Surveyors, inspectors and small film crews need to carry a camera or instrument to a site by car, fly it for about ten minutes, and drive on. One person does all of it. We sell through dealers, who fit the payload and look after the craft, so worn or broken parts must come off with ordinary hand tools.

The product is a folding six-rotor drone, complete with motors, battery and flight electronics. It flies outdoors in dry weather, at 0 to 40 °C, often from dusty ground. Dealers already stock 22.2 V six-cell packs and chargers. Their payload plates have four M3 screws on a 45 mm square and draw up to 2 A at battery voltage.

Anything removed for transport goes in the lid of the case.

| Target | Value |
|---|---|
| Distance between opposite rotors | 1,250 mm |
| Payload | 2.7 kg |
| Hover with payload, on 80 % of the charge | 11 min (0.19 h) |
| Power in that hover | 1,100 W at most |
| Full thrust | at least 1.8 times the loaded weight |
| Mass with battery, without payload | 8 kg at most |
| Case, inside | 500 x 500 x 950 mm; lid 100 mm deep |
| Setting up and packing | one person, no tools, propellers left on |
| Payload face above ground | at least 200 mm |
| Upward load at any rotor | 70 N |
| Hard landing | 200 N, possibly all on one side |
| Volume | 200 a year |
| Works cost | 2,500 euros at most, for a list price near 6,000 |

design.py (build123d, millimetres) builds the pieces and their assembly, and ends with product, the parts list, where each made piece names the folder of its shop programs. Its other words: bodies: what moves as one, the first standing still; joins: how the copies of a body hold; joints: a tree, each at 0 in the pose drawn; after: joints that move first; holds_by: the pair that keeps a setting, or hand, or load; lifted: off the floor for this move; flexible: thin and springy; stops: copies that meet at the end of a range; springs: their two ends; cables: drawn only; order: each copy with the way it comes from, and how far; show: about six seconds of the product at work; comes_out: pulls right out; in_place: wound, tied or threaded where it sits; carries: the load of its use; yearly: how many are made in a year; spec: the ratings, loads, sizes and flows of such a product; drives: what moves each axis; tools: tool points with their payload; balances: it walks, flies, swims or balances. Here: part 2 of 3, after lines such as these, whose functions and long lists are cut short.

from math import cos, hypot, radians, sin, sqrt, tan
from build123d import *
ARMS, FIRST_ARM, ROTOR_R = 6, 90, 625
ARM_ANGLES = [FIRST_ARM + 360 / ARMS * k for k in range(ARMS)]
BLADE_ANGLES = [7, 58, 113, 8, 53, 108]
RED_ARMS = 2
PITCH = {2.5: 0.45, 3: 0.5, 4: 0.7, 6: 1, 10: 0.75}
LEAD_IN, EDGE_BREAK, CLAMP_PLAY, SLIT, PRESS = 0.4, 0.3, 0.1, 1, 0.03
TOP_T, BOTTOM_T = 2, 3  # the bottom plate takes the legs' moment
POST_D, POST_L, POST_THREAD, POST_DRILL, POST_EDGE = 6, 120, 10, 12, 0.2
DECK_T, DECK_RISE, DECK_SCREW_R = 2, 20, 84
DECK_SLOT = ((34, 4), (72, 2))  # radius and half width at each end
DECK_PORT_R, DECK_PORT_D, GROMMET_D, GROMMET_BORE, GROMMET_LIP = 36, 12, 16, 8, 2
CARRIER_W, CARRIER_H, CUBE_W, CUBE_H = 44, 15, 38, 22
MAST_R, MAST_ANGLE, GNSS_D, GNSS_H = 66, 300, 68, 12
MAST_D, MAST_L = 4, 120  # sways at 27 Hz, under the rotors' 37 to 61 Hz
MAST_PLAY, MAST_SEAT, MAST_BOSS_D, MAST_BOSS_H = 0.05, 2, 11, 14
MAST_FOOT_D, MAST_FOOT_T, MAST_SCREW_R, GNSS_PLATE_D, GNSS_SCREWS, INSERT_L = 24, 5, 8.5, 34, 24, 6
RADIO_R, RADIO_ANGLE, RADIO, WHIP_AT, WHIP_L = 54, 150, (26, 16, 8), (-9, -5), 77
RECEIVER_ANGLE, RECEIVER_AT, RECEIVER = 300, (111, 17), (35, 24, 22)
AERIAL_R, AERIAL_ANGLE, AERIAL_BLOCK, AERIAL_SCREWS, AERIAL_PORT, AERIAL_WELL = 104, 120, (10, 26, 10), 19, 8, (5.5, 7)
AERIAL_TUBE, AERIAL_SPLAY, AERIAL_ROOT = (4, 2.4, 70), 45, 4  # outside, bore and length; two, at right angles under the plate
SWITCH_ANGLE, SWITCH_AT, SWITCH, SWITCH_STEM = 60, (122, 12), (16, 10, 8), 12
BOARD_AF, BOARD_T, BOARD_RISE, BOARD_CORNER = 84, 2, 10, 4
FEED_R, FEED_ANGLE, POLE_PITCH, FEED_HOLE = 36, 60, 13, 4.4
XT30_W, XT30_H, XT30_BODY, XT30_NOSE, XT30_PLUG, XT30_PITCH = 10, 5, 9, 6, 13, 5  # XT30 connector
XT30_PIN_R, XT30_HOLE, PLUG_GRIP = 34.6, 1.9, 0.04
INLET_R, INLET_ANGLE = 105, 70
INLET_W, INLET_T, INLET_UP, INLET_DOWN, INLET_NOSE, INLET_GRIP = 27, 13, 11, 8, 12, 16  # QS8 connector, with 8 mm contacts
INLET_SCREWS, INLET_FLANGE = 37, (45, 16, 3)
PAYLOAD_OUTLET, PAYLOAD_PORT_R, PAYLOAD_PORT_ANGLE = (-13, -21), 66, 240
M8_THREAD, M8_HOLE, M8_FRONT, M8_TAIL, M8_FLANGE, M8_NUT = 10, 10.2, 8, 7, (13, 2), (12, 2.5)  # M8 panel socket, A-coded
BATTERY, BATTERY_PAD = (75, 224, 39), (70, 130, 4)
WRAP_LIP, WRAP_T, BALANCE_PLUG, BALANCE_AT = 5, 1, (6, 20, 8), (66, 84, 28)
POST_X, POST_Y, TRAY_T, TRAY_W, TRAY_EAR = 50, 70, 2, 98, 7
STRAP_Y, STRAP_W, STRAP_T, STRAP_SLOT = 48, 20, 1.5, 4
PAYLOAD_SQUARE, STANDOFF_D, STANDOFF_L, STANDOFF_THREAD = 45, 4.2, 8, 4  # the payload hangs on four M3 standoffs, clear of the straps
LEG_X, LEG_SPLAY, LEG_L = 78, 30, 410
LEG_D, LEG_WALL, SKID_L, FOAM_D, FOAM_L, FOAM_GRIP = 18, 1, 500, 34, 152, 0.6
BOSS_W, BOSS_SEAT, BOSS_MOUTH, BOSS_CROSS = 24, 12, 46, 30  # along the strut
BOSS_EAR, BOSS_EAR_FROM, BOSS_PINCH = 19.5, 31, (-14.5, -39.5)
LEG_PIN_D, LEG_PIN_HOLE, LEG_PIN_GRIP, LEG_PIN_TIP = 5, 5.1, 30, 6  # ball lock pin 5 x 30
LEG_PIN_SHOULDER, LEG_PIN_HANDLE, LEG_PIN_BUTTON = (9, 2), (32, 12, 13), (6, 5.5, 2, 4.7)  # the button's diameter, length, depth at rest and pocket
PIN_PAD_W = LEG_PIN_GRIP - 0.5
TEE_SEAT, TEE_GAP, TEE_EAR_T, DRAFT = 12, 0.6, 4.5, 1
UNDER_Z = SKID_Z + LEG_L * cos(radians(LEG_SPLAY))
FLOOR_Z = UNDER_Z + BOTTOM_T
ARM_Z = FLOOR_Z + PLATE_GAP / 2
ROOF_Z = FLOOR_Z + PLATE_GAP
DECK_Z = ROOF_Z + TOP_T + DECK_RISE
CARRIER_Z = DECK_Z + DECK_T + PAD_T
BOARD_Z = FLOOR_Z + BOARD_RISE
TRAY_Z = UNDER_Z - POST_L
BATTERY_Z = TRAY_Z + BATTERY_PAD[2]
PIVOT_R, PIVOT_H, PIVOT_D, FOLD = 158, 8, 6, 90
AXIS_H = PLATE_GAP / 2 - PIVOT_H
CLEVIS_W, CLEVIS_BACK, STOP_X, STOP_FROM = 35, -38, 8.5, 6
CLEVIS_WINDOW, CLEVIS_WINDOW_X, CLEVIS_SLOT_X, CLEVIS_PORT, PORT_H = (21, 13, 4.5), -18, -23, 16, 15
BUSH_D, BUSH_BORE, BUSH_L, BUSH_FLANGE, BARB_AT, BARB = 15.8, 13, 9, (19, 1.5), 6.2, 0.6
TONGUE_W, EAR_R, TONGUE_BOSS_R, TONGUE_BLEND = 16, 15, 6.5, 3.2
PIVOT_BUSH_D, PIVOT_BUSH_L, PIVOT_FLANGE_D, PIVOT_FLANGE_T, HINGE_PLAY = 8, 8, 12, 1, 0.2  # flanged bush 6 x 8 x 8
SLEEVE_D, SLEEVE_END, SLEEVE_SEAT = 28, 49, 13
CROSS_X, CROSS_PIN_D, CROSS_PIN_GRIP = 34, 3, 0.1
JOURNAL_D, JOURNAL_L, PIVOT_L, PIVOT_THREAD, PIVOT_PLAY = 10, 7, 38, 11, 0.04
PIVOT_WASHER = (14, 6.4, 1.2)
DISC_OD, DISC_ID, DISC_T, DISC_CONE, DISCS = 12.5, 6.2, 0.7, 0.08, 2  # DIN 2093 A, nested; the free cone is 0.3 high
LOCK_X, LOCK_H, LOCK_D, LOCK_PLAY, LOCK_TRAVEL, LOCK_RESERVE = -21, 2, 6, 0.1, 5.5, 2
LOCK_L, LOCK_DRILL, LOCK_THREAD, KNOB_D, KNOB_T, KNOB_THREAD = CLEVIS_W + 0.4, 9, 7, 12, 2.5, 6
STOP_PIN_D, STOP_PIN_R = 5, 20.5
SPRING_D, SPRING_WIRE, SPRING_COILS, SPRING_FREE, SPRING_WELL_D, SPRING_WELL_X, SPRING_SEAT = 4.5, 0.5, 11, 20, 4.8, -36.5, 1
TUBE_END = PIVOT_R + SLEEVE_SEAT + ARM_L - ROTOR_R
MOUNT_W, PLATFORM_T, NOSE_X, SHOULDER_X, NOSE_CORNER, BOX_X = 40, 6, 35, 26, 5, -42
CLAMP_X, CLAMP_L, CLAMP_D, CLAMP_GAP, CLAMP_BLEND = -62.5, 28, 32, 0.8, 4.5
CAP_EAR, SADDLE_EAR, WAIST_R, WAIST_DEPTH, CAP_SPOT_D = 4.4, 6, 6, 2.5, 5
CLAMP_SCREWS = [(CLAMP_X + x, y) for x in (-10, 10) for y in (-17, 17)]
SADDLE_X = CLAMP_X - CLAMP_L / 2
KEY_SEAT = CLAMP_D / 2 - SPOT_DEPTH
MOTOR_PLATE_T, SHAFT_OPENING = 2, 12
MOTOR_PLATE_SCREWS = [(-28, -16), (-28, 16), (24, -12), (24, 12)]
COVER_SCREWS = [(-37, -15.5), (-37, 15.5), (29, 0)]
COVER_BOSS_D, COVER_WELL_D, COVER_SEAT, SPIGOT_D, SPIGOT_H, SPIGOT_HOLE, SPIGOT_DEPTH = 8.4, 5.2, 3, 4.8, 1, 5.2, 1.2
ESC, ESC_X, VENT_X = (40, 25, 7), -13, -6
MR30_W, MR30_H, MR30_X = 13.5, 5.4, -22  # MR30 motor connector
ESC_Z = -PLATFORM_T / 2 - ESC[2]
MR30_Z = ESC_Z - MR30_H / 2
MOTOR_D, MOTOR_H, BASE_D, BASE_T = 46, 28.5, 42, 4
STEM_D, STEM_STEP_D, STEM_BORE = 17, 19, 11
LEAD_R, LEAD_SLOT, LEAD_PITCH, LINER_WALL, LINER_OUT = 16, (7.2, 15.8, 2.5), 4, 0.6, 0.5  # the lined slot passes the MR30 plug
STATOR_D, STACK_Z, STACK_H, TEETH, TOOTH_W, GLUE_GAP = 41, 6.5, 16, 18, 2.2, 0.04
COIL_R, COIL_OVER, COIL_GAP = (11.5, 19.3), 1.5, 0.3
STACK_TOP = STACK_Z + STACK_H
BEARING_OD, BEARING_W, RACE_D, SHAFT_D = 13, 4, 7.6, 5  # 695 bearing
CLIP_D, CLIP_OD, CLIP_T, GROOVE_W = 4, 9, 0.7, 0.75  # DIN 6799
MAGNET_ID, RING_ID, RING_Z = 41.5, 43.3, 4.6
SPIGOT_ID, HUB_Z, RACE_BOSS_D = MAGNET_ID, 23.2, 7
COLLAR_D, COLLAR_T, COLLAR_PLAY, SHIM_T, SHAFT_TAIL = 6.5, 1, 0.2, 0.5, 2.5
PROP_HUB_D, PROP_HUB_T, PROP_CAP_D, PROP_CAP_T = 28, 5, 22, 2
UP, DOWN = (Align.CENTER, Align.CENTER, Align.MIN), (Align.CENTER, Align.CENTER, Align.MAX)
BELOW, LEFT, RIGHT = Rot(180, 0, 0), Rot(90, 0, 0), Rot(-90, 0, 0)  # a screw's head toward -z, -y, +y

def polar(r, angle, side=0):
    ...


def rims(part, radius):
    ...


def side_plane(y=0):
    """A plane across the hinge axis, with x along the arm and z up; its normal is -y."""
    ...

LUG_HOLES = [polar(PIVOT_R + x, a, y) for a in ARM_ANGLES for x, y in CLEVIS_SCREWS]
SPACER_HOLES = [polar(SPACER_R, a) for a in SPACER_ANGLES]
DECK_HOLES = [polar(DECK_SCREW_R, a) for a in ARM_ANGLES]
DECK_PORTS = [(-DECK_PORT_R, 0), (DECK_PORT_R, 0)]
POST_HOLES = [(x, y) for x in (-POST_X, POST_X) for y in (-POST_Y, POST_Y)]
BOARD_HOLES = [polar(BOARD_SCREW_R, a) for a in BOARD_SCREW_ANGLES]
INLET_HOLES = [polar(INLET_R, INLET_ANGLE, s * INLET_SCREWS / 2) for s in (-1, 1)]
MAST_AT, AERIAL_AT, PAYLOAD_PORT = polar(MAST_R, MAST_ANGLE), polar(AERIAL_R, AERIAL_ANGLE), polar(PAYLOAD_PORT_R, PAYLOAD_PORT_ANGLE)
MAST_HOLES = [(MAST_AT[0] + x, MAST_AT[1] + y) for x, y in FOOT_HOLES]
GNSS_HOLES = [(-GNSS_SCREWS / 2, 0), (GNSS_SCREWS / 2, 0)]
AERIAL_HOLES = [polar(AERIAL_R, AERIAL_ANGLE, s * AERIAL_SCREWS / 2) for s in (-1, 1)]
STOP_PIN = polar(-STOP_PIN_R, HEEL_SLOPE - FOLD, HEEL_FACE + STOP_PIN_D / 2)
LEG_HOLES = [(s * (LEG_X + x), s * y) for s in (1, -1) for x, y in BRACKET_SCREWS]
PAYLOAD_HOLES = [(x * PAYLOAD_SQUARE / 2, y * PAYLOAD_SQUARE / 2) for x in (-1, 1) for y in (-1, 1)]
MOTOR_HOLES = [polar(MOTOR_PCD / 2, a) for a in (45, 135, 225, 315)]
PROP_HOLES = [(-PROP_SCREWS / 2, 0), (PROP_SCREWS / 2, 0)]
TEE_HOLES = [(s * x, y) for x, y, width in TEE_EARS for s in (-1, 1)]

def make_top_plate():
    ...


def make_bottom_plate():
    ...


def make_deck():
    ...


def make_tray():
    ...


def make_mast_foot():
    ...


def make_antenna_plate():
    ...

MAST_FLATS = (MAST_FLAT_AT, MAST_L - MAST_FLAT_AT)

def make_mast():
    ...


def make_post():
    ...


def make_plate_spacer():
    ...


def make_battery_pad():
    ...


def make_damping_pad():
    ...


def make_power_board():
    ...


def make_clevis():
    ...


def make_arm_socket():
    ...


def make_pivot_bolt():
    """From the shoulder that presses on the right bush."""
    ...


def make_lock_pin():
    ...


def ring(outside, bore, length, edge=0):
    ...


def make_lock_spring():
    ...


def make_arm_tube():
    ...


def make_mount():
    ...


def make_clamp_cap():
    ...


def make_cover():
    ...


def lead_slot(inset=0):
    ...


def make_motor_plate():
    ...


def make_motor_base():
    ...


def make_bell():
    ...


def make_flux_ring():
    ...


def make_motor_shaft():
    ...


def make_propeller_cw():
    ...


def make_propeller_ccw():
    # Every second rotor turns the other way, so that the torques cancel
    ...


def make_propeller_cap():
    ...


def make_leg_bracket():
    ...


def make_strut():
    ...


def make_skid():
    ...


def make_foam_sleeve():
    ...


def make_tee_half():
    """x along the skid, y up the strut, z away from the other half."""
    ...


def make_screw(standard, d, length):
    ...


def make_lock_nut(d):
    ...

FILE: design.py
def make_pivot_bush():
    with BuildPart() as bush:
        Cylinder((PIVOT_BUSH_D + PRESS) / 2, PIVOT_BUSH_L - PIVOT_FLANGE_T, align=DOWN)
        chamfer(bush.edges().sort_by(Axis.Z)[0], EDGE_BREAK)
        Cylinder(PIVOT_FLANGE_D / 2, PIVOT_FLANGE_T, align=UP)
        Hole(PIVOT_D / 2)
        chamfer(rims(bush, PIVOT_D / 2), EDGE_BREAK)
    return bush.part


def make_disc_spring():
    with BuildPart() as disc:
        with BuildSketch(Plane.XZ):
            Polygon((DISC_OD / 2, 0), (DISC_OD / 2, DISC_T), (DISC_ID / 2, DISC_T + DISC_CONE), (DISC_ID / 2, DISC_CONE), align=None)
        revolve(axis=Axis.Z)
    return disc.part


def make_stop_pin():
    with BuildPart() as pin:
        Cylinder(STOP_PIN_D / 2, CLEVIS_W, align=UP)
        chamfer(pin.edges().filter_by(GeomType.CIRCLE), STOP_PIN_D / 10)
    return pin.part


def make_lock_knob():
    with BuildPart() as knob:  # without its knurl
        Cylinder(KNOB_D / 2, KNOB_T, align=UP)
        Cylinder(3 / 2, KNOB_THREAD, align=DOWN)
        chamfer(rims(knob, KNOB_D / 2) + [knob.edges().sort_by(Axis.Z)[0]], EDGE_BREAK)
    return knob.part


def make_wing_screw():
    span, height, lobe, length = 20, 10.5, 3.3, 20  # DIN 316, M4
    with BuildPart() as screw:
        Cylinder(4 / 2, length, align=DOWN)
        chamfer(screw.edges().sort_by(Axis.Z)[0], LEAD_IN)
        Cone(4, 3.5, 4.6, align=UP)
        for side in (-1, 1):
            with BuildSketch(Plane.XZ):
                with Locations((side * (span / 2 - lobe), height - lobe)):
                    Circle(lobe)
                Polygon((side, 1), (3 * side, 1), (side * (span / 2 - 1.2), 5), (side * 4.5, 9), (side, 4), align=None)
            extrude(amount=1.1, both=True)
    return screw.part


def make_leg_pin():
    with BuildPart() as pin:  # without the two locking balls, which sink while the button is pressed
        Cylinder(LEG_PIN_D / 2, LEG_PIN_GRIP + LEG_PIN_TIP, align=DOWN)
        chamfer(pin.edges().sort_by(Axis.Z)[0], 0.15 * LEG_PIN_D)
        Cylinder(LEG_PIN_SHOULDER[0] / 2, LEG_PIN_SHOULDER[1], align=UP)
        Cylinder(LEG_PIN_D / 2, LEG_PIN_SHOULDER[1] + LEG_PIN_HANDLE[2] / 2, align=UP)
    return pin.part


LEG_PIN_TOP = LEG_PIN_SHOULDER[1] + LEG_PIN_HANDLE[2]


def make_leg_pin_handle():
    length, width, height = LEG_PIN_HANDLE
    with BuildPart() as handle:
        with BuildSketch(Plane.XY.offset(LEG_PIN_SHOULDER[1])):
            SlotOverall(length, width)
        extrude(amount=height)
        fillet(handle.faces().filter_by(Plane.XY).edges(), 1.5)
        with Locations((0, 0, LEG_PIN_TOP)):
            CounterBoreHole(LEG_PIN_D / 2, (LEG_PIN_BUTTON[0] + EDGE_BREAK) / 2, LEG_PIN_BUTTON[3])
    return handle.part


def make_leg_pin_button():
    with BuildPart() as button:
        with Locations((0, 0, LEG_PIN_TOP - LEG_PIN_BUTTON[2])):
            Cylinder(LEG_PIN_BUTTON[0] / 2, LEG_PIN_BUTTON[1], align=UP)
        fillet(button.edges().sort_by(Axis.Z)[-1], 0.6)
    return button.part


def make_standoff():
    with BuildPart() as standoff:  # without the head, which sinks flush into the sheet
        Cylinder((STANDOFF_D + PRESS) / 2, STANDOFF_L, align=UP)
        with Locations((0, 0, STANDOFF_L)):
            Hole(3 / 2, STANDOFF_THREAD)
    return standoff.part


def make_payload_socket():
    with BuildPart() as socket:
        Cylinder(M8_THREAD / 2, M8_FRONT, align=UP)
        Cylinder(M8_THREAD / 2, M8_TAIL, align=DOWN)
        Cylinder(M8_FLANGE[0] / 2, M8_FLANGE[1], align=DOWN)
        with BuildSketch(Plane.XY.offset(M8_FRONT)):  # room for the plug, and four contacts
            Circle(8 / 2)
            Circle(2.7, mode=Mode.SUBTRACT)
            with PolarLocations(1.75, 4, 45):
                Circle(0.5)
        extrude(amount=1 - M8_FRONT, mode=Mode.SUBTRACT)
    return socket.part


def make_payload_nut():
    with BuildPart() as nut:
        with BuildSketch():
            RegularPolygon(M8_NUT[0] / 2, 6, major_radius=False)
            Circle(M8_THREAD / 2, mode=Mode.SUBTRACT)
        extrude(amount=M8_NUT[1])
    return nut.part


AERIAL_TUBES = [Pos(0, 0, -AERIAL_ROOT) * Rot(180 + s * AERIAL_SPLAY, 0, 0) for s in (-1, 1)]


def make_aerial_holder():
    """Its spigot lines the hole in the plate."""
    outside, bore, length = AERIAL_TUBE
    with BuildPart() as holder:
        with BuildSketch():
            RectangleRounded(*AERIAL_BLOCK[:2], 3)
        extrude(amount=-AERIAL_BLOCK[2])
        Cylinder(AERIAL_PORT / 2 - CLAMP_PLAY, BOTTOM_T + 1, align=UP)
        with Locations(*AERIAL_TUBES):
            Cylinder(outside / 2, length, align=UP)
            Cylinder(bore / 2, length - 1, align=UP, mode=Mode.SUBTRACT)
        Hole(AERIAL_WELL[0] / 2, AERIAL_WELL[1])
        with GridLocations(0, AERIAL_SCREWS, 1, 2):
            Hole(3 / 2, INSERT_L)
    return holder.part


def make_grommet():
    with BuildPart() as grommet:
        with Locations((0, 0, 0), (0, 0, -DECK_T - GROMMET_LIP)):
            Cylinder(GROMMET_D / 2, GROMMET_LIP, align=UP)
        fillet(grommet.edges().filter_by(GeomType.CIRCLE), 0.4 * GROMMET_LIP)
        Cylinder(DECK_PORT_D / 2, DECK_T, align=DOWN)
        Hole(GROMMET_BORE / 2)
        fillet(rims(grommet, GROMMET_BORE / 2), 0.2 * GROMMET_LIP)
    return grommet.part


def make_port_bush():
    with BuildPart() as bush:
        Cylinder(BUSH_FLANGE[0] / 2, BUSH_FLANGE[1], align=DOWN)
        Cylinder(BUSH_D / 2, BUSH_L, align=UP)
        with BuildSketch(Plane.XZ):  # two barbs
            tip, nose = CLEVIS_PORT / 2 + BARB, BUSH_D / 2 - LEAD_IN
            Polygon((-tip, BARB_AT), (tip, BARB_AT), (nose, BUSH_L - LEAD_IN), (-nose, BUSH_L - LEAD_IN), align=None)
        extrude(amount=1.2, both=True)
        Hole(BUSH_BORE / 2)
        chamfer(rims(bush, BUSH_BORE / 2), LEAD_IN)
    return bush.part


def make_spring_pin():
    with BuildPart() as pin:
        Cylinder((CROSS_PIN_D + CROSS_PIN_GRIP) / 2, SLEEVE_D)
        chamfer(pin.edges().filter_by(GeomType.CIRCLE), EDGE_BREAK)
        Hole(0.3 * CROSS_PIN_D)
    return pin.part


def make_e_clip():
    with BuildPart() as clip:
        with BuildSketch():
            Circle(CLIP_OD / 2)
            Circle(CLIP_D / 2, mode=Mode.SUBTRACT)
            Rectangle(CLIP_OD, 0.84 * CLIP_D, align=(Align.MIN, Align.CENTER), mode=Mode.SUBTRACT)
        extrude(amount=CLIP_T)
    return clip.part


def make_stator():
    inner, outer = COIL_R[0], COIL_R[1] * cos(radians(180 / TEETH))
    with BuildPart() as stator:
        with BuildSketch(Plane.XY.offset(STACK_Z)):  # laminations
            Circle(STATOR_D / 2)
            Circle(COIL_R[1], mode=Mode.SUBTRACT)
            with PolarLocations(STATOR_D / 2, TEETH, 180 / TEETH):
                Rectangle(4, 1.5, mode=Mode.SUBTRACT)
            Circle(inner - 0.5)
            with PolarLocations(sum(COIL_R) / 2 - 0.5, TEETH):
                Rectangle(COIL_R[1] - inner + 2, TOOTH_W)
            Circle(STEM_D / 2, mode=Mode.SUBTRACT)
        extrude(amount=STACK_H)
        chamfer(rims(stator, STEM_D / 2), EDGE_BREAK)
        with BuildSketch(Plane.XY.offset(STACK_Z - COIL_OVER)):  # one coil a tooth, filling the slots
            with PolarLocations(0, TEETH):
                Polygon(*[(r, s * (r * tan(radians(180 / TEETH)) - COIL_GAP / 2)) for r, s in ((inner, -1), (outer, -1), (outer, 1), (inner, 1))], align=None)
        extrude(amount=STACK_H + 2 * COIL_OVER)
    return stator.part


def make_lead_liner():
    """Lines the slot by which the phase leads pass the motor's plate."""
    with BuildPart() as liner:
        with BuildSketch(Plane.XY.offset(-MOTOR_PLATE_T - LINER_OUT)):
            add(lead_slot(GLUE_GAP / 2))
            add(lead_slot(LINER_WALL), mode=Mode.SUBTRACT)
        extrude(amount=MOTOR_PLATE_T + 2 * LINER_OUT)
    return liner.part


def make_case(size, corner=2):
    with BuildPart() as case:
        with BuildSketch():
            RectangleRounded(size[0], size[1], corner)
        extrude(amount=size[2])
        chamfer(case.edges().group_by(Axis.Z)[-1], corner / 3)
    return case.part


def make_carrier():
    with BuildPart() as carrier:
        add(make_case((CARRIER_W, CARRIER_W, CARRIER_H), 3))
        with Locations((0, 0, 0.75 * CARRIER_H)), PolarLocations(CARRIER_W / 2, 4), GridLocations(0, 12, 1, 3):  # JST-GH sockets
            Box(3, 9, 3, mode=Mode.SUBTRACT)
    return carrier.part


def make_gnss():
    with BuildPart() as puck:
        Cylinder(GNSS_D / 2, GNSS_H - 2, align=UP)
        chamfer(puck.edges().sort_by(Axis.Z)[-1], 2)
        with Locations((0, 0, GNSS_H - 2)):
            Cone(0.38 * GNSS_D, 0.3 * GNSS_D, 1, align=UP)
        Cylinder(0.23 * GNSS_D, GNSS_H, align=UP)
        with Locations(*GNSS_HOLES):
            Hole(3 / 2, INSERT_L)
    return puck.part


def make_radio():
    with BuildPart() as radio:
        add(make_case(RADIO))
        with Locations((*WHIP_AT, RADIO[2] - 1)):
            Cylinder(0.6, WHIP_L, align=UP)
        with Locations((*WHIP_AT, RADIO[2] + WHIP_L)):
            Cylinder(1.2, 6, align=DOWN)
    return radio.part


def make_arming_switch():
    with BuildPart() as switch:
        Box(*SWITCH, align=DOWN)
        with BuildSketch(Plane.YZ):
            with Locations((0, -SWITCH[2] / 2)):
                Circle(2)
        extrude(amount=SWITCH[0] / 2 + SWITCH_STEM)
    return switch.part


def make_battery():
    with BuildPart() as battery:
        Box(*BATTERY, align=UP)
        fillet(battery.edges(), 3)
        for end in (-1, 1):  # the shrink wrap turns in over both ends
            with BuildSketch(side_plane(end * BATTERY[1] / 2)):
                with Locations((0, BATTERY[2] / 2)):
                    RectangleRounded(BATTERY[0] - 2 * WRAP_LIP, BATTERY[2] - 2 * WRAP_LIP, 3)
            extrude(amount=WRAP_T, both=True, mode=Mode.SUBTRACT)
    return battery.part


def make_strap():
    below = BATTERY_PAD[2] + TRAY_T
    with BuildPart() as strap:
        with BuildSketch(Plane.XZ):
            with Locations((0, (BATTERY[2] - below) / 2)):
                RectangleRounded(BATTERY[0] + 2 * STRAP_T, BATTERY[2] + below + 2 * STRAP_T, STRAP_T + 1)
                RectangleRounded(BATTERY[0], BATTERY[2] + below, 1, mode=Mode.SUBTRACT)
        extrude(amount=STRAP_W / 2, both=True)
    return strap.part


def keyed(width, thickness):
    """The face of an XT connector, with its two cut corners."""
    with BuildSketch() as face:
        RectangleRounded(thickness, width, 0.2 * thickness)
        with Locations(*[(s * thickness / 2, width / 2) for s in (-1, 1)]):
            Rectangle(0.45 * thickness, 0.45 * thickness, rotation=45, mode=Mode.SUBTRACT)
    return face.sketch


def make_inlet_socket():
    with BuildPart() as socket:
        extrude(Plane.XY.offset(-INLET_DOWN) * keyed(INLET_W, INLET_T), INLET_DOWN + INLET_UP)
        with BuildSketch():
            SlotOverall(*INLET_FLANGE[:2], rotation=90)
            with GridLocations(0, INLET_SCREWS, 1, 2):
                Circle(3 / 2, mode=Mode.SUBTRACT)
        extrude(amount=INLET_FLANGE[2])
        extrude(Plane.XY.offset(-INLET_DOWN) * keyed(INLET_W - 2, INLET_T - 2), INLET_NOSE, mode=Mode.SUBTRACT)
    return socket.part


def make_inlet_plug():
    with BuildPart() as plug:
        extrude(keyed(INLET_W, INLET_T), -INLET_GRIP)
        extrude(keyed(INLET_W - 2 + PLUG_GRIP, INLET_T - 2 + PLUG_GRIP), INLET_NOSE)
    return plug.part


def make_xt30_socket():
    with BuildPart() as socket:
        extrude(keyed(XT30_W, XT30_H), -XT30_BODY)
        extrude(keyed(XT30_W - 1.5 + PLUG_GRIP, XT30_H - 1.5 + PLUG_GRIP), XT30_NOSE)
    return socket.part


def small_plug(width, thickness):
    with BuildPart() as plug:
        extrude(keyed(width, thickness), XT30_PLUG)
        extrude(keyed(width - 1.5, thickness - 1.5), XT30_NOSE, mode=Mode.SUBTRACT)
    return plug.part


def make_xt30_plug():
    return small_plug(XT30_W, XT30_H)


def make_motor_plug():
    return small_plug(MR30_W, MR30_H)


def make_speed_controller():
    mouth = Pos(MR30_X - ESC_X, 0, MR30_Z - ESC_Z) * Rot(0, 90, 0)
    with BuildPart() as controller:
        add(make_case(ESC))
        extrude(mouth * keyed(MR30_W, MR30_H), -XT30_BODY)
        extrude(mouth * keyed(MR30_W - 1.5 + PLUG_GRIP, MR30_H - 1.5 + PLUG_GRIP), XT30_NOSE)
    return controller.part


# ---------------------------------------------------------------- places

arms = [Rot(0, 0, a) * Pos(0, 0, ARM_Z) for a in ARM_ANGLES]
hinges = [a * Pos(PIVOT_R, 0, -AXIS_H) for a in arms]
tips = [a * Pos(ROTOR_R, 0, 0) for a in arms]
motors = [t * Pos(0, 0, PLATFORM_T / 2 + MOTOR_PLATE_T) for t in tips]
rotors = [m * Rot(0, 0, blade - a) for m, blade, a in zip(motors, BLADE_ANGLES, ARM_ANGLES)]
legs = [Rot(0, 0, a) * Pos(LEG_X, 0, UNDER_Z) for a in (0, 180)]
struts = [leg * Rot(0, -LEG_SPLAY, 0) for leg in legs]
tees = [s * Pos(0, 0, -LEG_L) * Location(Plane.YZ) for s in struts]
outlets = [Rot(0, 0, a) * Pos(BOARD_AF / 2, 0, BOARD_Z + BOARD_T + XT30_H / 2) * Rot(0, 90, 0) for a in ARM_ANGLES]
inlet = Rot(0, 0, INLET_ANGLE) * Pos(INLET_R, 0, FLOOR_Z)
radio_place = Rot(0, 0, RADIO_ANGLE) * Pos(RADIO_R, 0, DECK_Z + DECK_T)
receiver_place = Rot(0, 0, RECEIVER_ANGLE) * Pos(*RECEIVER_AT, FLOOR_Z)
switch_place = Rot(0, 0, SWITCH_ANGLE) * Pos(*SWITCH_AT, ROOF_Z)
mast_place = Pos(*MAST_AT, FLOOR_Z)
mast_top = mast_place * Pos(0, 0, MAST_L + 2 * MAST_SEAT)
aerial_place = Rot(0, 0, AERIAL_ANGLE) * Pos(AERIAL_R, 0, UNDER_Z)
port_place = Pos(*PAYLOAD_PORT, FLOOR_Z)
balance_place = Pos(0, 0, BATTERY_Z) * Pos(*BALANCE_AT)
leg_pins = [s * Pos(0, PIN_PAD_W / 2, -BOSS_CROSS) * RIGHT for s in struts]
wing_screws = [s * Pos(BOSS_PINCH[0], -BOSS_W / 2, BOSS_PINCH[1]) * LEFT for s in struts]

SCREWS = {
    "Top screw": ("ISO7380", 3, 8), "Bottom screw": ("ISO7380", 3, 10), "Deck screw": ("ISO7380", 3, 8), "Tray screw": ("ISO7380", 3, 10),
    "Board screw": ("ISO7380", 3, 6), "Board spacer screw": ("ISO7380", 3, 8), "Inlet screw": ("ISO7380", 3, 6), "Antenna screw": ("ISO7380", 3, 6),
    "Mast screw": ("ISO7380", 3, 8), "Mast set screw": ("ISO4026", 3, 4), "Aerial screw": ("ISO7380", 3, 8), "Clamp screw": ("ISO4762", 2.5, 10), "Key screw": ("ISO7380", 3, 4),
    "Cover screw": ("ISO4762", 2.5, 8), "Motor plate screw": ("ISO7380", 3, 8), "Motor screw": ("ISO4762", 3, 6), "Propeller screw": ("ISO4762", 3, 12),
    "Bracket screw": ("ISO7380", 4, 10), "Tee screw": ("ISO4762", 3, 14),
}

if __name__ == "__main__":
    screw = {name: make_screw(*size) for name, size in SCREWS.items()}
    post, plate_spacer, clevis, socket, tube = make_post(), make_plate_spacer(), make_clevis(), make_arm_socket(), make_arm_tube()
    lock_pin, lock_spring, clip, pivot_bolt = make_lock_pin(), make_lock_spring(), make_e_clip(), make_pivot_bolt()
    mount, cap, cover, motor_plate, esc = make_mount(), make_clamp_cap(), make_cover(), make_motor_plate(), make_speed_controller()
    base, stator, bell, flux_ring, shaft = make_motor_base(), make_stator(), make_bell(), make_flux_ring(), make_motor_shaft()
    cw, ccw, prop_cap = make_propeller_cw(), make_propeller_ccw(), make_propeller_cap()
    bracket, strut, tee_half, skid, foam = make_leg_bracket(), make_strut(), make_tee_half(), make_skid(), make_foam_sleeve()
    magnets, shim = ring(RING_ID - GLUE_GAP, MAGNET_ID, STACK_H), ring(RACE_BOSS_D, SHAFT_D, SHIM_T)
    outer_race, inner_race = ring(BEARING_OD, RACE_D + 0.1, BEARING_W, EDGE_BREAK), ring(RACE_D, SHAFT_D, BEARING_W)
    pivot_bush, pivot_washer, disc_spring, nut3, nut6 = make_pivot_bush(), ring(*PIVOT_WASHER), make_disc_spring(), make_lock_nut(3), make_lock_nut(PIVOT_D)
    stop_pin, knob, wing_screw = make_stop_pin(), make_lock_knob(), make_wing_screw()
    leg_pin, leg_pin_handle, leg_pin_button = make_leg_pin(), make_leg_pin_handle(), make_leg_pin_button()
    deck_spacer, board_spacer = ring(POST_D, 3, DECK_RISE, POST_EDGE), ring(POST_D, 3, BOARD_RISE, POST_EDGE)
    xt30_socket, xt30_plug, strap, port_bush = make_xt30_socket(), make_xt30_plug(), make_strap(), make_port_bush()
    cross_pin, motor_plug, liner, standoff, grommet = make_spring_pin(), make_motor_plug(), make_lead_liner(), make_standoff(), make_grommet()
    under_discs = CLEVIS_W / 2 + PIVOT_WASHER[2]

    assembly = Compound(children=[
        Pos(0, 0, UNDER_Z) * make_bottom_plate(),  # Bottom plate-1
        Pos(0, 0, ROOF_Z) * make_top_plate(),  # Top plate-1
        Pos(0, 0, DECK_Z) * make_deck(),  # Deck-1
        *[Pos(*p, DECK_Z + DECK_T) * grommet for p in DECK_PORTS],  # Deck grommet
        Pos(0, 0, TRAY_Z - TRAY_T) * make_tray(),  # Tray-1
        *[Pos(*p, FLOOR_Z) * plate_spacer for p in SPACER_HOLES],  # Plate spacer
        *[Pos(*p, ROOF_Z + TOP_T) * deck_spacer for p in DECK_HOLES],  # Deck spacer
        *[Pos(*p, TRAY_Z) * post for p in POST_HOLES],  # Tray post
        *[Pos(*p, ROOF_Z + TOP_T) * screw["Top screw"] for p in LUG_HOLES + SPACER_HOLES],  # Top screw
        *[Pos(*p, UNDER_Z) * BELOW * screw["Bottom screw"] for p in LUG_HOLES + SPACER_HOLES],  # Bottom screw
        *[Pos(*p, ROOF_Z) * BELOW * screw["Deck screw"] for p in DECK_HOLES],  # Deck screw
        *[Pos(*p, DECK_Z + DECK_T) * screw["Deck screw"] for p in DECK_HOLES],  # Deck screw
        *[Pos(*p, FLOOR_Z) * screw["Tray screw"] for p in POST_HOLES],  # Tray screw
        *[Pos(*p, TRAY_Z - TRAY_T) * BELOW * screw["Tray screw"] for p in POST_HOLES],  # Tray screw
        *[Pos(*p, TRAY_Z) * BELOW * standoff for p in PAYLOAD_HOLES],  # Payload standoff
        port_place * BELOW * make_payload_socket(),  # Payload socket-1
        port_place * BELOW * Pos(0, 0, BOTTOM_T) * make_payload_nut(),  # Payload socket nut-1

        Pos(0, 0, TRAY_Z) * make_battery_pad(),  # Battery pad-1
        Pos(0, 0, BATTERY_Z) * make_battery(),  # Battery-1
        balance_place * make_case(BALANCE_PLUG, 1),  # Balance plug-1
        *[Pos(0, y, BATTERY_Z) * strap for y in (-STRAP_Y, STRAP_Y)],  # Strap
        inlet * make_inlet_socket(),  # Battery socket-1
        inlet * Pos(0, 0, -INLET_DOWN) * make_inlet_plug(),  # Battery plug-1
        *[Pos(*p, UNDER_Z) * BELOW * screw["Inlet screw"] for p in INLET_HOLES],  # Inlet screw
        Pos(0, 0, BOARD_Z) * make_power_board(),  # Power board-1
        *[Pos(*p, FLOOR_Z) * board_spacer for p in BOARD_HOLES],  # Board spacer
        *[Pos(*p, UNDER_Z) * BELOW * screw["Board spacer screw"] for p in BOARD_HOLES],  # Board spacer screw
        *[Pos(*p, BOARD_Z + BOARD_T) * screw["Board screw"] for p in BOARD_HOLES],  # Board screw
        *[o * xt30_socket for o in outlets],  # Arm outlet
        *[o * xt30_plug for o in outlets],  # Arm plug
        Pos(0, 0, DECK_Z + DECK_T) * make_damping_pad(),  # Damping pad-1
        Pos(0, 0, CARRIER_Z) * make_carrier(),  # Flight controller-1
        Pos(0, 0, CARRIER_Z + CARRIER_H) * make_case((CUBE_W, CUBE_W, CUBE_H), 3),  # Inertial cube-1
        mast_place * make_mast_foot(),  # Mast foot-1
        mast_place * Pos(0, 0, MAST_SEAT) * make_mast(),  # Mast-1
        *[Pos(*p, UNDER_Z) * BELOW * screw["Mast screw"] for p in MAST_HOLES],  # Mast screw
        *[mast_place * Pos(0, MAST_BOSS_D / 2, MAST_SEAT + z) * RIGHT * screw["Mast set screw"] for z in MAST_FLATS],  # Mast set screw
        mast_top * Rot(0, 180, 0) * make_antenna_plate(),  # Antenna plate-1
        *[mast_top * Pos(*p, -MAST_SEAT) * BELOW * screw["Antenna screw"] for p in GNSS_HOLES],  # Antenna screw
        mast_top * make_gnss(),  # Satellite receiver-1
        radio_place * make_radio(),  # Telemetry radio-1
        receiver_place * make_case(RECEIVER),  # Control receiver-1
        aerial_place * make_aerial_holder(),  # Aerial holder-1
        *[Pos(*p, FLOOR_Z) * screw["Aerial screw"] for p in AERIAL_HOLES],  # Aerial screw
        switch_place * make_arming_switch(),  # Arming switch-1

        *[h * clevis for h in hinges],  # Clevis
        *[h * Pos(CLEVIS_BACK, 0, PORT_H) * Rot(0, 90, 0) * port_bush for h in hinges],  # Port bush
        *[h * socket for h in hinges],  # Arm socket
        *[h * side * Pos(0, 0, TONGUE_W / 2) * pivot_bush for h in hinges for side in (LEFT, RIGHT)],  # Pivot bush
        *[h * RIGHT * Pos(0, 0, TONGUE_W / 2 + PIVOT_FLANGE_T) * pivot_bolt for h in hinges],  # Pivot bolt
        *[h * LEFT * Pos(0, 0, CLEVIS_W / 2) * pivot_washer for h in hinges],  # Pivot washer
        *[h * LEFT * Pos(0, 0, under_discs + j * DISC_T) * disc_spring for h in hinges for j in range(DISCS)],  # Disc spring
        *[h * LEFT * Pos(0, 0, under_discs + DISCS * DISC_T + DISC_CONE) * nut6 for h in hinges],  # Pivot nut
        *[h * Pos(STOP_PIN[0], -CLEVIS_W / 2, STOP_PIN[1]) * RIGHT * stop_pin for h in hinges],  # Stop pin
        *[h * Pos(LOCK_X, -LOCK_L / 2, LOCK_H) * RIGHT * lock_pin for h in hinges],  # Lock pin
        *[h * Pos(LOCK_X, 0, LOCK_H) * side * Pos(0, 0, LOCK_L / 2) * knob for h in hinges for side in (LEFT, RIGHT)],  # Lock knob
        *[h * Pos(SPRING_WELL_X, 0, LOCK_H) * Rot(0, 90, 0) * lock_spring for h in hinges],  # Lock spring
        *[h * Pos(CROSS_X, 0, AXIS_H) * RIGHT * cross_pin for h in hinges],  # Arm cross pin
        *[h * Pos(SLEEVE_SEAT, 0, AXIS_H) * tube for h in hinges],  # Arm tube

        *[t * mount for t in tips[:RED_ARMS]],  # Red mount
        *[t * mount for t in tips[RED_ARMS:]],  # Dark mount
        *[t * cap for t in tips[:RED_ARMS]],  # Red clamp cap
        *[t * cap for t in tips[RED_ARMS:]],  # Dark clamp cap
        *[t * Pos(0, 0, -PLATFORM_T / 2) * cover for t in tips[:RED_ARMS]],  # Red cover
        *[t * Pos(0, 0, -PLATFORM_T / 2) * cover for t in tips[RED_ARMS:]],  # Dark cover
        *[t * Pos(*p, CAP_EAR) * screw["Clamp screw"] for t in tips for p in CLAMP_SCREWS],  # Clamp screw
        *[t * Pos(CLAMP_X, 0, KEY_SEAT) * screw["Key screw"] for t in tips],  # Key screw
        *[t * Pos(*p, -PLATFORM_T / 2 - COVER_SEAT) * BELOW * screw["Cover screw"] for t in tips for p in COVER_SCREWS],  # Cover screw
        *[t * Pos(ESC_X, 0, ESC_Z) * esc for t in tips],  # Speed controller
        *[t * Pos(MR30_X, 0, MR30_Z) * Rot(0, 90, 0) * motor_plug for t in tips],  # Motor plug
        *[t * Pos(0, 0, PLATFORM_T / 2) * motor_plate for t in tips],  # Motor plate
        *[m * Pos(*p) * screw["Motor plate screw"] for m in motors for p in MOTOR_PLATE_SCREWS],  # Motor plate screw
        *[m * Pos(*p, -MOTOR_PLATE_T) * BELOW * screw["Motor screw"] for m in motors for p in MOTOR_HOLES],  # Motor screw

        *[m * base for m in motors],  # Motor base
        *[m * liner for m in motors],  # Lead liner
        *[m * stator for m in motors],  # Stator
        *[m * Pos(0, 0, z) * outer_race for m in motors for z in (0, STACK_TOP - BEARING_W)],  # Bearing outer ring
        *[r * Pos(0, 0, z) * inner_race for r in rotors for z in (0, STACK_TOP - BEARING_W)],  # Bearing inner ring
        *[r * bell for r in rotors],  # Bell
        *[r * flux_ring for r in rotors],  # Flux ring
        *[r * Pos(0, 0, STACK_Z) * magnets for r in rotors],  # Magnet ring
        *[r * shaft for r in rotors],  # Motor shaft
        *[r * Pos(0, 0, -SHIM_T) * shim for r in rotors],  # Shaft shim
        *[r * Pos(0, 0, -SHIM_T - CLIP_T) * Rot(0, 0, 180) * clip for r in rotors],  # Shaft clip
        *[r * Pos(0, 0, MOTOR_H + PROP_HUB_T / 2) * ccw for r in rotors[0::2]],  # Propeller CCW
        *[r * Pos(0, 0, MOTOR_H + PROP_HUB_T / 2) * cw for r in rotors[1::2]],  # Propeller CW
        *[r * Pos(0, 0, MOTOR_H + PROP_HUB_T) * prop_cap for r in rotors],  # Propeller cap
        *[r * Pos(*p, MOTOR_H + PROP_HUB_T + PROP_CAP_T) * screw["Propeller screw"] for r in rotors for p in PROP_HOLES],  # Propeller screw

        *[leg * bracket for leg in legs],  # Leg bracket
        *[Pos(*p, FLOOR_Z) * screw["Bracket screw"] for p in LEG_HOLES],  # Bracket screw

        *[s * Pos(0, 0, TEE_SEAT - LEG_L) * Rot(0, -90, 0) * strut for s in struts],  # Strut
        *[w * wing_screw for w in wing_screws],  # Leg pinch screw
        *[p * leg_pin for p in leg_pins],  # Leg pin
        *[p * leg_pin_handle for p in leg_pins],  # Leg pin handle
        *[p * leg_pin_button for p in leg_pins],  # Leg pin button
        *[t * Rot(0, a, 0) * tee_half for t in tees for a in (0, 180)],  # Tee half
        *[t * Pos(*p, TEE_EAR_T) * screw["Tee screw"] for t in tees for p in TEE_HOLES],  # Tee screw
        *[t * Pos(*p, -TEE_EAR_T) * BELOW * nut3 for t in tees for p in TEE_HOLES],  # Tee nut
        *[t * skid for t in tees],  # Skid
        *[t * Rot(0, a, 0) * Pos(0, 0, SKID_L / 2 - FOAM_L) * foam for t in tees for a in (90, -90)],  # Foam sleeve
    ])


# ---------------------------------------------------------------- product

EACH = range(1, ARMS + 1)
SIDES = {1: "right", 2: "left"}
SKID_PULL, PIN_PULL, SLACKEN, UNSCREW, BATTERY_PULL = 200, 40, 180, 30 * 360, 140
LEGS_FREE = {**{f"{side} pin": PIN_PULL for side in SIDES.values()}, **{f"{side} clamp": SLACKEN for side in SIDES.values()}}
LEGS_OFF = {f"{side} skid": SKID_PULL for side in SIDES.values()}
LENGTHWISE = {f"rotor {k}": (a - blade) * (1 if k % 2 else -1) % 180 for k, a, blade in zip(EACH, ARM_ANGLES, BLADE_ANGLES)}  # blades along their arms, for folding
LOOP_R, LOOP_BOW = 87, 24  # the bow gives each lead 19 mm of slack, of which the fold takes 16
PACK_LEADS_X = 22


def of(name, k, count=1):
    """The copies of a piece that belong to arm or leg k."""
    return [f"{name}-{(k - 1) * count + j + 1}" for j in range(count)]


def span(name, first, last):
    return [f"{name}-{j}" for j in range(first, last + 1)]


def coloured(name, k):
    return f"Red {name}-{k}" if k <= RED_ARMS else f"Dark {name}-{k - RED_ARMS}"


def prop_of(k):
    return f"Propeller {'CCW' if k % 2 else 'CW'}-{(k + 1) // 2}"


def leg_pin_of(k):
    return [f"Leg pin-{k}", f"Leg pin handle-{k}", f"Leg pin button-{k}"]


def point(place, x=0, y=0, z=0):
    return [round(v, 3) for v in (place * Pos(x, y, z)).position]


def way(place, x, y, z):
    return [round(v, 5) for v in ((place * Pos(x, y, z)).position - place.position).normalized()]


def made(folder, material, finish):
    return {"folder": folder, "material": material, "finish": finish}


def bought(name, material, finish, grams, *threads):
    return {"bought": name, "material": material, "finish": finish, "grams": grams, **({"threads": list(threads)} if threads else {})}


def thread(male, d, start, end):
    return {"male": male, "d": d, "pitch": PITCH[d], "from": start, "to": end}


def put(copies, direction, travel):
    return {"put": [copies] if isinstance(copies, str) else copies, "from": direction, "travel": travel}


def lead(d, *stations, finish="black rubber"):
    """A cable through (body, place, point, direction) stations."""
    return {"d": d, "finish": finish, "through": [[body, point(place, *at), way(place, *to)] for body, place, at, to in stations]}


ABOVE, BENEATH, WORLD = [0, 0, 1], [0, 0, -1], Location()


def motor_steps(k):
    (outer_low, outer_high), (inner_low, inner_high) = of("Bearing outer ring", k, 2), of("Bearing inner ring", k, 2)
    return [
        # Once the adhesive has cured, the rotor is balanced with putty inside the bell
        # The upper bearing is then pushed up the shaft by its inner ring, with the anvil under the shaft's collar
        {"group": f"rotor {k}", "steps": [
            {"put": [f"Bell-{k}"]}, put(f"Flux ring-{k}", BENEATH, 20), put(f"Magnet ring-{k}", BENEATH, 25), put(f"Motor shaft-{k}", ABOVE, 40),
            put([outer_high, inner_high], BENEATH, 30)]},
        # The ram holds the rotor true against the magnets' pull. The upper bearing slides into its seat, wet with adhesive,
        # while the shaft enters the lower one, whose inner ring stands on a hollow anvil
        {"group": f"motor {k}", "steps": [
            {"put": [f"Motor base-{k}"]}, put([outer_low, inner_low], BENEATH, 10), put(f"Stator-{k}", ABOVE, 25),
            put(f"@rotor {k}", ABOVE, 35), put(f"Shaft shim-{k}", BENEATH, 8), put(f"Shaft clip-{k}", way(rotors[k - 1], 1, 0, 0), 30),
            put(f"Motor plate-{k}", BENEATH, 10), put(f"Lead liner-{k}", BENEATH, 10), put(of("Motor screw", k, 4), BENEATH, 12)]},
    ]


def arm_steps(k):
    left, right, inward, outward = (way(arms[k - 1], *v) for v in ((0, -1, 0), (0, 1, 0), (-1, 0, 0), (1, 0, 0)))
    bushes = of("Pivot bush", k, 2)
    return [
        {"group": f"socket {k}", "steps": [{"put": [f"Arm socket-{k}"]}, put(bushes[0], left, 12), put(bushes[1], right, 12)]},
        {"group": f"arm {k}", "steps": [
            {"put": [coloured("mount", k)]}, put(f"Arm tube-{k}", ABOVE, 30), put(coloured("clamp cap", k), ABOVE, 20), put(f"Key screw-{k}", ABOVE, 10),
            put(of("Clamp screw", k, 4), ABOVE, 20), put(f"@socket {k}", inward, 45), put(f"Arm cross pin-{k}", right, 35), put(f"Speed controller-{k}", BENEATH, 20),
            put(f"@motor {k}", ABOVE, 15), put(of("Motor plate screw", k, 4), ABOVE, 35), put(f"Motor plug-{k}", outward, 10),
            put(coloured("cover", k), BENEATH, 20), put(of("Cover screw", k, 3), BENEATH, 25)]},
    ]


def hinge_steps(k):
    left, right, outward = (way(arms[k - 1], *v) for v in ((0, -1, 0), (0, 1, 0), (1, 0, 0)))
    knobs = of("Lock knob", k, 2)
    return [
        put(f"@arm {k}", ABOVE, 45), put(f"Pivot bolt-{k}", right, 50), put(f"Pivot washer-{k}", left, 15),
        *[put(disc, left, 15) for disc in of("Disc spring", k, DISCS)], put(f"Pivot nut-{k}", left, 12), put(f"Stop pin-{k}", right, 40),
        put(f"Lock pin-{k}", right, 40), put(knobs[0], left, 10), put(knobs[1], right, 10), put(f"Arm plug-{k}", outward, 12),
    ]


def leg_steps(k):
    strut, tee = struts[k - 1], tees[k - 1]
    down, left, right, outer, inner = way(strut, 0, 0, -1), way(strut, 0, -1, 0), way(strut, 0, 1, 0), way(tee, 0, 0, 1), way(tee, 0, 0, -1)
    halves, foams = of("Tee half", k, 2), of("Foam sleeve", k, 2)
    return [
        {"group": f"skid {k}", "steps": [
            {"put": [halves[0]]}, put([f"Skid-{k}", f"Strut-{k}"], inner, 20), put(halves[1], inner, 20), put(of("Tee screw", k, 4), outer, 25), put(of("Tee nut", k, 4), inner, 15),
            put(foams[0], right, FOAM_L + 5), put(foams[1], left, FOAM_L + 5)]},
        put(f"@skid {k}", down, 40), put(leg_pin_of(k), right, PIN_PULL), put(f"Leg pinch screw-{k}", left, 25),
    ]


def arm_cables(k):
    arm, hinge, tip, motor, body = arms[k - 1], hinges[k - 1], tips[k - 1], motors[k - 1], f"arm {k}"
    out, down = (1, 0, 0), (0, 0, -1)
    plug = (BOARD_AF / 2 + XT30_PLUG, BOARD_Z + BOARD_T + XT30_H / 2 - ARM_Z)
    esc_end, bend = ESC_X - ESC[0] / 2, 9
    run = lambda y, lift: [
        ("frame", arm, (LOOP_R, y + LOOP_BOW, lift - 1), out), ("frame", hinge, (CLEVIS_BACK, y, PORT_H - 1 + lift), out), (body, hinge, (STOP_X, y, AXIS_H - 1 + lift), out),
        (body, hinge, (CROSS_X, y, AXIS_H + 3.6 + lift), out), (body, tip, (SADDLE_X, y, lift - 5), out),
        (body, tip, (TUBE_END, y, lift - 7), out), (body, tip, (esc_end, y, ESC_Z + 2.5 + lift), out)]
    power = [lead(3.5, ("frame", arm, (plug[0], s * XT30_PITCH / 2, plug[1]), out), *run(s * 1.8, 0)) for s in (-1, 1)]
    port = CARRIER_W / 2 / max(abs(v) for v in polar(1, ARM_ANGLES[k - 1]))
    signal = lead(1.6, ("frame", arm, (port, 0, CARRIER_Z + CARRIER_H / 2 - ARM_Z), out), ("frame", arm, (DECK_SLOT[0][0], 0, DECK_Z + DECK_T - ARM_Z), down),
                  ("frame", arm, (DECK_SLOT[0][0], 0, 20), down), ("frame", arm, (plug[0], 0, 4), out), *run(0, 2.2))
    phases = [lead(2.5, (body, motor, (LEAD_R, y, STACK_Z - COIL_OVER), down), (body, tip, (LEAD_R, y, MR30_Z + bend), down),
                   (body, tip, (LEAD_R - bend, y, MR30_Z), (-1, 0, 0)), (body, tip, (MR30_X + XT30_PLUG, y, MR30_Z), (-1, 0, 0))) for y in (-LEAD_PITCH, 0, LEAD_PITCH)]
    return [*power, signal, *phases]


def centre_cables():
    up, down, east, west = (0, 0, 1), (0, 0, -1), (1, 0, 0), (-1, 0, 0)
    feed, side, port_z, board_top = Rot(0, 0, FEED_ANGLE), CARRIER_W / 2, CARRIER_Z + 0.75 * CARRIER_H, BOARD_Z + BOARD_T
    plug_z, pack_end, pack_z = -INLET_DOWN - INLET_GRIP, BATTERY[1] / 2, BATTERY_Z + BATTERY[2] / 2
    cables = []
    for s in (-1, 1):
        pole = s * POLE_PITCH / 2
        x, y = polar(INLET_R, INLET_ANGLE, pole)
        cables += [
            lead(6.3, ("battery", WORLD, (PACK_LEADS_X - pole, pack_end - WRAP_T, pack_z), (0, 1, 0)), ("battery", WORLD, (x, pack_end + 32, pack_z + 24), up),
                 ("frame", WORLD, (x, y + 23, pack_z + 48), (0, -1, 0)), ("frame", inlet, (0, pole, plug_z), up)),
            lead(6.3, ("frame", inlet, (0, pole, INLET_UP), up), ("frame", inlet, (-22, pole, INLET_UP + 22), west),
                 ("frame", feed, (FEED_R + 22, pole, board_top + 22), west), ("frame", feed, (FEED_R, pole, board_top), down))]
    for s, tube in zip((-1, 1), AERIAL_TUBES):
        cables.append(lead(1.1, ("frame", receiver_place, (-RECEIVER[0] / 2, 6 * s, RECEIVER[2] - 3), west), ("frame", aerial_place, (-AERIAL_R, -10 + s, 35), east),
                           ("frame", aerial_place, (-20, s, 25), (1, 0, -0.3)), ("frame", aerial_place, (0, s * 0.7, BOTTOM_T + 3), down), ("frame", aerial_place, (0, s * 0.7, 0), down),
                           ("frame", aerial_place * tube, (0, 0, 5), up), ("frame", aerial_place * tube, (0, 0, AERIAL_TUBE[2] - 1), up)))
    over_port = [(a + b) / 2 for a, b in zip(PAYLOAD_OUTLET, PAYLOAD_PORT)]
    cables += [
        lead(3, ("frame", WORLD, (*PAYLOAD_OUTLET, board_top), up), ("frame", WORLD, (*over_port, board_top + 22), (*polar(1, PAYLOAD_PORT_ANGLE), 0)), ("frame", port_place, (1.5, 0, M8_TAIL), down)),
        lead(2, ("frame", WORLD, (-side, -12, port_z), west), ("frame", WORLD, (-DECK_PORT_R, -2, DECK_Z + DECK_T), down), ("frame", WORLD, (-DECK_PORT_R, -2, DECK_Z - GROMMET_LIP), down),
             ("frame", port_place, (-1.5, 0, M8_TAIL), down)),
        lead(3, ("battery", WORLD, (BATTERY[0] / 2, pack_end - 8, BATTERY_Z + 5), east), ("battery", balance_place, (0, 0, 0), up), finish="white plastic")]
    rise = lambda y: [("frame", WORLD, (DECK_PORT_R, y, DECK_Z - GROMMET_LIP), up), ("frame", WORLD, (DECK_PORT_R, y, DECK_Z + DECK_T), up), ("frame", WORLD, (side, y, port_z), west)]
    return cables + [
        lead(3, ("frame", WORLD, (-DECK_PORT_R, 0, board_top), up), ("frame", WORLD, (-DECK_PORT_R, 1, DECK_Z + DECK_T), up), ("frame", WORLD, (-side, 0, port_z), east)),
        lead(2, ("frame", receiver_place, (-RECEIVER[0] / 2, 0, RECEIVER[2] - 4), west), ("frame", WORLD, (46, -22, ROOF_Z - 4), (-0.4, 1, 0.5)), *rise(-1.5)),
        lead(2, ("frame", switch_place, (-SWITCH[0] / 2, 0, -SWITCH[2] / 2), west), ("frame", WORLD, (36, 55, ROOF_Z + 4), (0, -1, 0.2)), *rise(1.5)),
        lead(3, ("frame", mast_top, (-20, 18, 0), down), ("frame", WORLD, (12, -side - 17, port_z + 17), down), ("frame", WORLD, (12, -side, port_z), (0, 1, 0))),
        lead(2, ("frame", radio_place, (-RADIO[0] / 2, 4, RADIO[2] - 2), west), ("frame", WORLD, (-side, 12, port_z), east)),
    ]


ALUMINIUM, BLACK, DARK, RED, STEEL = "aluminium 6061-T6", "#222221 anodised", "#3a3a38 anodised", "#b01212 anodised", "blackened steel"
HARD_ALLOY = "aluminium 7075-T6"
PLATE = HARD_ALLOY
TUBE = "aluminium 6061-T6"
STRUT_TUBE = HARD_ALLOY

AUTOPILOT = "flight controller module, carrier and inertial cube with gyroscopes, accelerometers and barometer, 5 V 2.5 W, 8 outputs"
LEG_PIN = "push-button ball lock pin, diameter 5, grip 30, with T handle"

product = {
    "name": "Folding hexacopter, 1250 mm",
    "yearly": 200,
    "pieces": {
        "Top plate": made("top_plate", PLATE, BLACK),
        "Bottom plate": made("bottom_plate", PLATE, DARK),
        "Deck": made("deck", PLATE, "#4a4a48 anodised"),
        "Tray": made("tray", ALUMINIUM, DARK),
        "Motor plate": made("motor_plate", PLATE, BLACK),
        "Antenna plate": made("antenna_plate", ALUMINIUM, BLACK),
        "Mast foot": made("mast_foot", ALUMINIUM, BLACK),
        "Plate spacer": made("plate_spacer", ALUMINIUM, BLACK),
        "Tray post": made("post", HARD_ALLOY, RED),
        "Mast": made("mast", HARD_ALLOY, DARK),
        "Battery pad": made("battery_pad", "foam", "black foam"),
        "Damping pad": made("damping_pad", "foam", "black foam"),
        "Power board": made("power_board", "FR4", "#1c1c1c plastic"),
        "Clevis": made("clevis", ALUMINIUM, BLACK),
        "Arm socket": made("arm_socket", HARD_ALLOY, BLACK),
        "Pivot bolt": {**made("pivot_bolt", "alloy steel 42CrMo4", STEEL), "threads": [thread(True, PIVOT_D, [0, 0, -PIVOT_L], [0, 0, PIVOT_THREAD - PIVOT_L])]},
        "Lock pin": made("lock_pin", "stainless steel 303", "stainless steel"),
        "Lock spring": made("lock_spring", "stainless steel 304", "stainless steel"),
        "Arm tube": made("arm_tube", TUBE, DARK),
        "Red mount": made("mount", ALUMINIUM, RED),
        "Dark mount": made("mount", ALUMINIUM, DARK),
        "Red clamp cap": made("clamp_cap", ALUMINIUM, RED),
        "Dark clamp cap": made("clamp_cap", ALUMINIUM, DARK),
        "Red cover": made("cover", "ASA", "#b01212 plastic"),
        "Dark cover": made("cover", "ASA", "#3a3a38 plastic"),
        "Motor base": made("motor_base", ALUMINIUM, DARK),
        "Bell": made("bell", HARD_ALLOY, BLACK),
        "Flux ring": made("flux_ring", "mild steel S235", "black paint"),
        "Motor shaft": made("motor_shaft", "stainless steel 420", "stainless steel"),
        "Propeller cap": made("propeller_cap", ALUMINIUM, BLACK),
        "Leg bracket": made("leg_bracket", ALUMINIUM, BLACK),
        "Strut": made("strut", STRUT_TUBE, DARK),
        "Skid": made("skid", TUBE, DARK),
        "Tee half": made("tee_half", "PA6-GF30", "#4a4a48 plastic"),
        "Foam sleeve": made("foam_sleeve", "foam", "#3c3c3a plastic"),

        **{name: {"bought": f"{standard} M{d}x{length}", "finish": STEEL} for name, (standard, d, length) in SCREWS.items()},
        "Tee nut": {"bought": "ISO10511 M3", "finish": STEEL},
        "Shaft clip": {"bought": "DIN6799 4", "finish": STEEL},
        "Pivot nut": {"bought": f"ISO10511 M{PIVOT_D}", "finish": STEEL},
        "Stop pin": {"bought": f"ISO2338 {STOP_PIN_D}x{CLEVIS_W}", "finish": STEEL},
        "Bearing outer ring": {"bought": "BEARING 695"},
        "Bearing inner ring": {"bought": "BEARING 695"},
        "Pivot bush": bought("flanged plain bush 6 x 8 x 8, flange 12, plastic", "filled pa6 with solid lubricant", "dark grey plastic", 0.35),
        "Pivot washer": bought("hardened washer 6.4 x 14 x 1.2", "steel", STEEL, 1.1),
        "Disc spring": bought("disc spring DIN 2093 A, 12.5 x 6.2 x 0.7, 660 N", "spring steel 51CrV4", STEEL, 0.51),
        "Lock knob": bought("knurled thumb screw M3 x 6, low, head 12 x 2.5", "steel", STEEL, 2.4, thread(True, 3, [0, 0, 0], [0, 0, -KNOB_THREAD])),
        "Leg pinch screw": bought("wing screw M4 x 20, DIN 316, steel", "steel 4.6", STEEL, 4.3, thread(True, 4, [0, 0, 0], [0, 0, -20])),
        "Leg pin": bought(LEG_PIN, "stainless steel 304", "stainless steel", 7.5),
        "Leg pin handle": bought(LEG_PIN, "PA6", "black plastic", 4.7),
        "Leg pin button": bought(LEG_PIN, "aluminium", "red", 0.42),
        "Payload standoff": bought("blind clinch standoff, M3, 8 long", "zinc steel", "zinc steel", 0.72, thread(False, 3, [0, 0, STANDOFF_L], [0, 0, STANDOFF_L - STANDOFF_THREAD])),
        "Payload socket": bought("M8 panel socket, four female contacts, 30 V 3 A", "brass, nickel plated", "nickel", 5.8, thread(True, M8_THREAD, [0, 0, 0], [0, 0, M8_FRONT])),
        "Payload socket nut": bought("panel nut M10 x 0.75, 12 across flats", "brass, nickel plated", "nickel", 1, thread(False, M8_THREAD, [0, 0, 0], [0, 0, M8_NUT[1]])),
        "Aerial holder": bought("V holder with two 70 mm tubes for coaxial aerials", "PA66", "black plastic", 5,
                                *[thread(False, 3, [0, s * AERIAL_SCREWS / 2, 0], [0, s * AERIAL_SCREWS / 2, -INSERT_L]) for s in (-1, 1)]),
        **{f"Propeller {hand}": bought(f"carbon propeller 21 x 13, {hand}, balanced", "carbon fibre and epoxy", "#161616 plastic", 57) for hand in ("CW", "CCW")},
        "Deck grommet": {**bought("rubber grommet for a 12 mm hole, 12 x 8, 2 mm panel", "rubber", "black rubber", 0.95), "flexible": True},
        "Port bush": bought("nylon snap bushing for a 16 mm hole, bore 13", "PA66", "black plastic", 0.7),
        "Arm cross pin": bought("spring pin ISO 8752 3 x 28, stainless", "stainless steel", "stainless steel", 1),
        "Shaft shim": bought("shim ring 5 x 7 x 0.5, steel", "steel", "steel", 0.1),  # picked in steps of 0.05 to set the rotor's end play
        "Deck spacer": bought("aluminium round spacer M3 x 20, threaded, outside 6", "aluminium", RED, 1.2, thread(False, 3, [0, 0, 0], [0, 0, DECK_RISE])),
        "Board spacer": bought("aluminium round spacer M3 x 10, threaded, outside 6", "aluminium", BLACK, 0.6, thread(False, 3, [0, 0, 0], [0, 0, BOARD_RISE])),
        "Stator": bought("wound stator 4116 with 18 copper coils, 220 KV, 24 V 17 A, 30 A peak", "copper on silicon steel", "copper", 120),
        "Lead liner": bought("silicone insulating sleeve, bore 12, cut 3 long and pressed flat", "silicone", "black rubber", 0.1),
        "Magnet ring": bought(f"neodymium magnet ring {RING_ID} x {MAGNET_ID} x {STACK_H}, 24 poles, in N42SH segments", "NdFeB", "nickel", 14.1),
        "Speed controller": bought("brushless speed controller 40 A, 6S, with adjustable current limit, heat plate, XT30 lead and MR30 socket", "circuit board on aluminium", "black plastic", 24),
        "Battery": bought("lithium polymer battery pack 6S 22.2 V 12 Ah 15C, with charge protection board, thermistor and balance lead", "lithium polymer", "#d6d6d2 plastic", 1450),
        "Balance plug": bought("JST-XH plug, seven poles", "PA66", "white plastic", 1),
        "Strap": bought("hook-and-loop battery strap 20 x 300", "fabric", "black fabric", 6),
        "Battery socket": bought("QS8 panel connector, 110 A, 300 A peak", "PA6 and brass", "yellow plastic", 22, *[thread(False, 3, [0, s * INLET_SCREWS / 2, 0], [0, s * INLET_SCREWS / 2, INLET_FLANGE[2]]) for s in (-1, 1)]),
        "Battery plug": bought("QS8 anti-spark plug, 110 A, 300 A peak", "PA6 and brass", "yellow plastic", 20),
        "Arm outlet": bought("XT30PW board connector, 30 A peak", "PA6 and brass", "black plastic", 1.5),
        "Arm plug": bought("XT30 plug, 30 A peak", "PA6 and brass", "black plastic", 1),
        "Motor plug": bought("MR30 plug, three poles, 30 A peak", "PA6 and brass", "black plastic", 1.5),
        "Flight controller": bought(AUTOPILOT, "circuit board in case", "black plastic", 35),
        "Inertial cube": bought(AUTOPILOT, "circuit board in case", "#f08a3c plastic", 35),
        "Satellite receiver": bought("GNSS receiver module with compass, 5 V 0.5 W", "circuit board in case", "#333332 plastic", 49, *[thread(False, 3, [*p, 0], [*p, INSERT_L]) for p in GNSS_HOLES]),
        "Telemetry radio": bought("telemetry radio module 915 MHz with whip aerial, 5 V 0.5 W", "circuit board in case", "black plastic", 12),
        "Control receiver": bought("radio control receiver module 2.4 GHz with two coaxial aerials, 5 V 0.5 W", "circuit board in case", "black plastic", 16),
        "Arming switch": bought("arming push-button module with lamp, 3.3 V", "circuit board in case", "red plastic", 3),
    },
    "bodies": {
        "frame": ["Bottom plate-1"],
        **{f"arm {k}": [
            *[f"{name}-{k}" for name in ("Arm socket", "Arm cross pin", "Arm tube", "Key screw", "Speed controller", "Motor plug", "Motor plate", "Motor base", "Lead liner", "Stator")],
            *[coloured(name, k) for name in ("mount", "clamp cap", "cover")], *of("Clamp screw", k, 4), *of("Cover screw", k, 3),
            *of("Motor plate screw", k, 4), *of("Motor screw", k, 4), *of("Bearing outer ring", k, 2), *of("Pivot bush", k, 2)] for k in EACH},
        **{f"rotor {k}": [
            *[f"{name}-{k}" for name in ("Bell", "Flux ring", "Magnet ring", "Motor shaft", "Shaft shim", "Shaft clip", "Propeller cap")],
            prop_of(k), *of("Propeller screw", k, 2), *of("Bearing inner ring", k, 2)] for k in EACH},
        **{f"lock {k}": [f"Lock pin-{k}", *of("Lock knob", k, 2)] for k in EACH},
        **{f"{side} skid": [f"Strut-{k}", f"Skid-{k}", *of("Tee half", k, 2), *of("Tee screw", k, 4), *of("Tee nut", k, 4), *of("Foam sleeve", k, 2)] for k, side in SIDES.items()},
        **{f"{side} pin": leg_pin_of(k) for k, side in SIDES.items()},
        **{f"{side} clamp": [f"Leg pinch screw-{k}"] for k, side in SIDES.items()},
        "battery": ["Battery-1", "Balance plug-1"],
    },
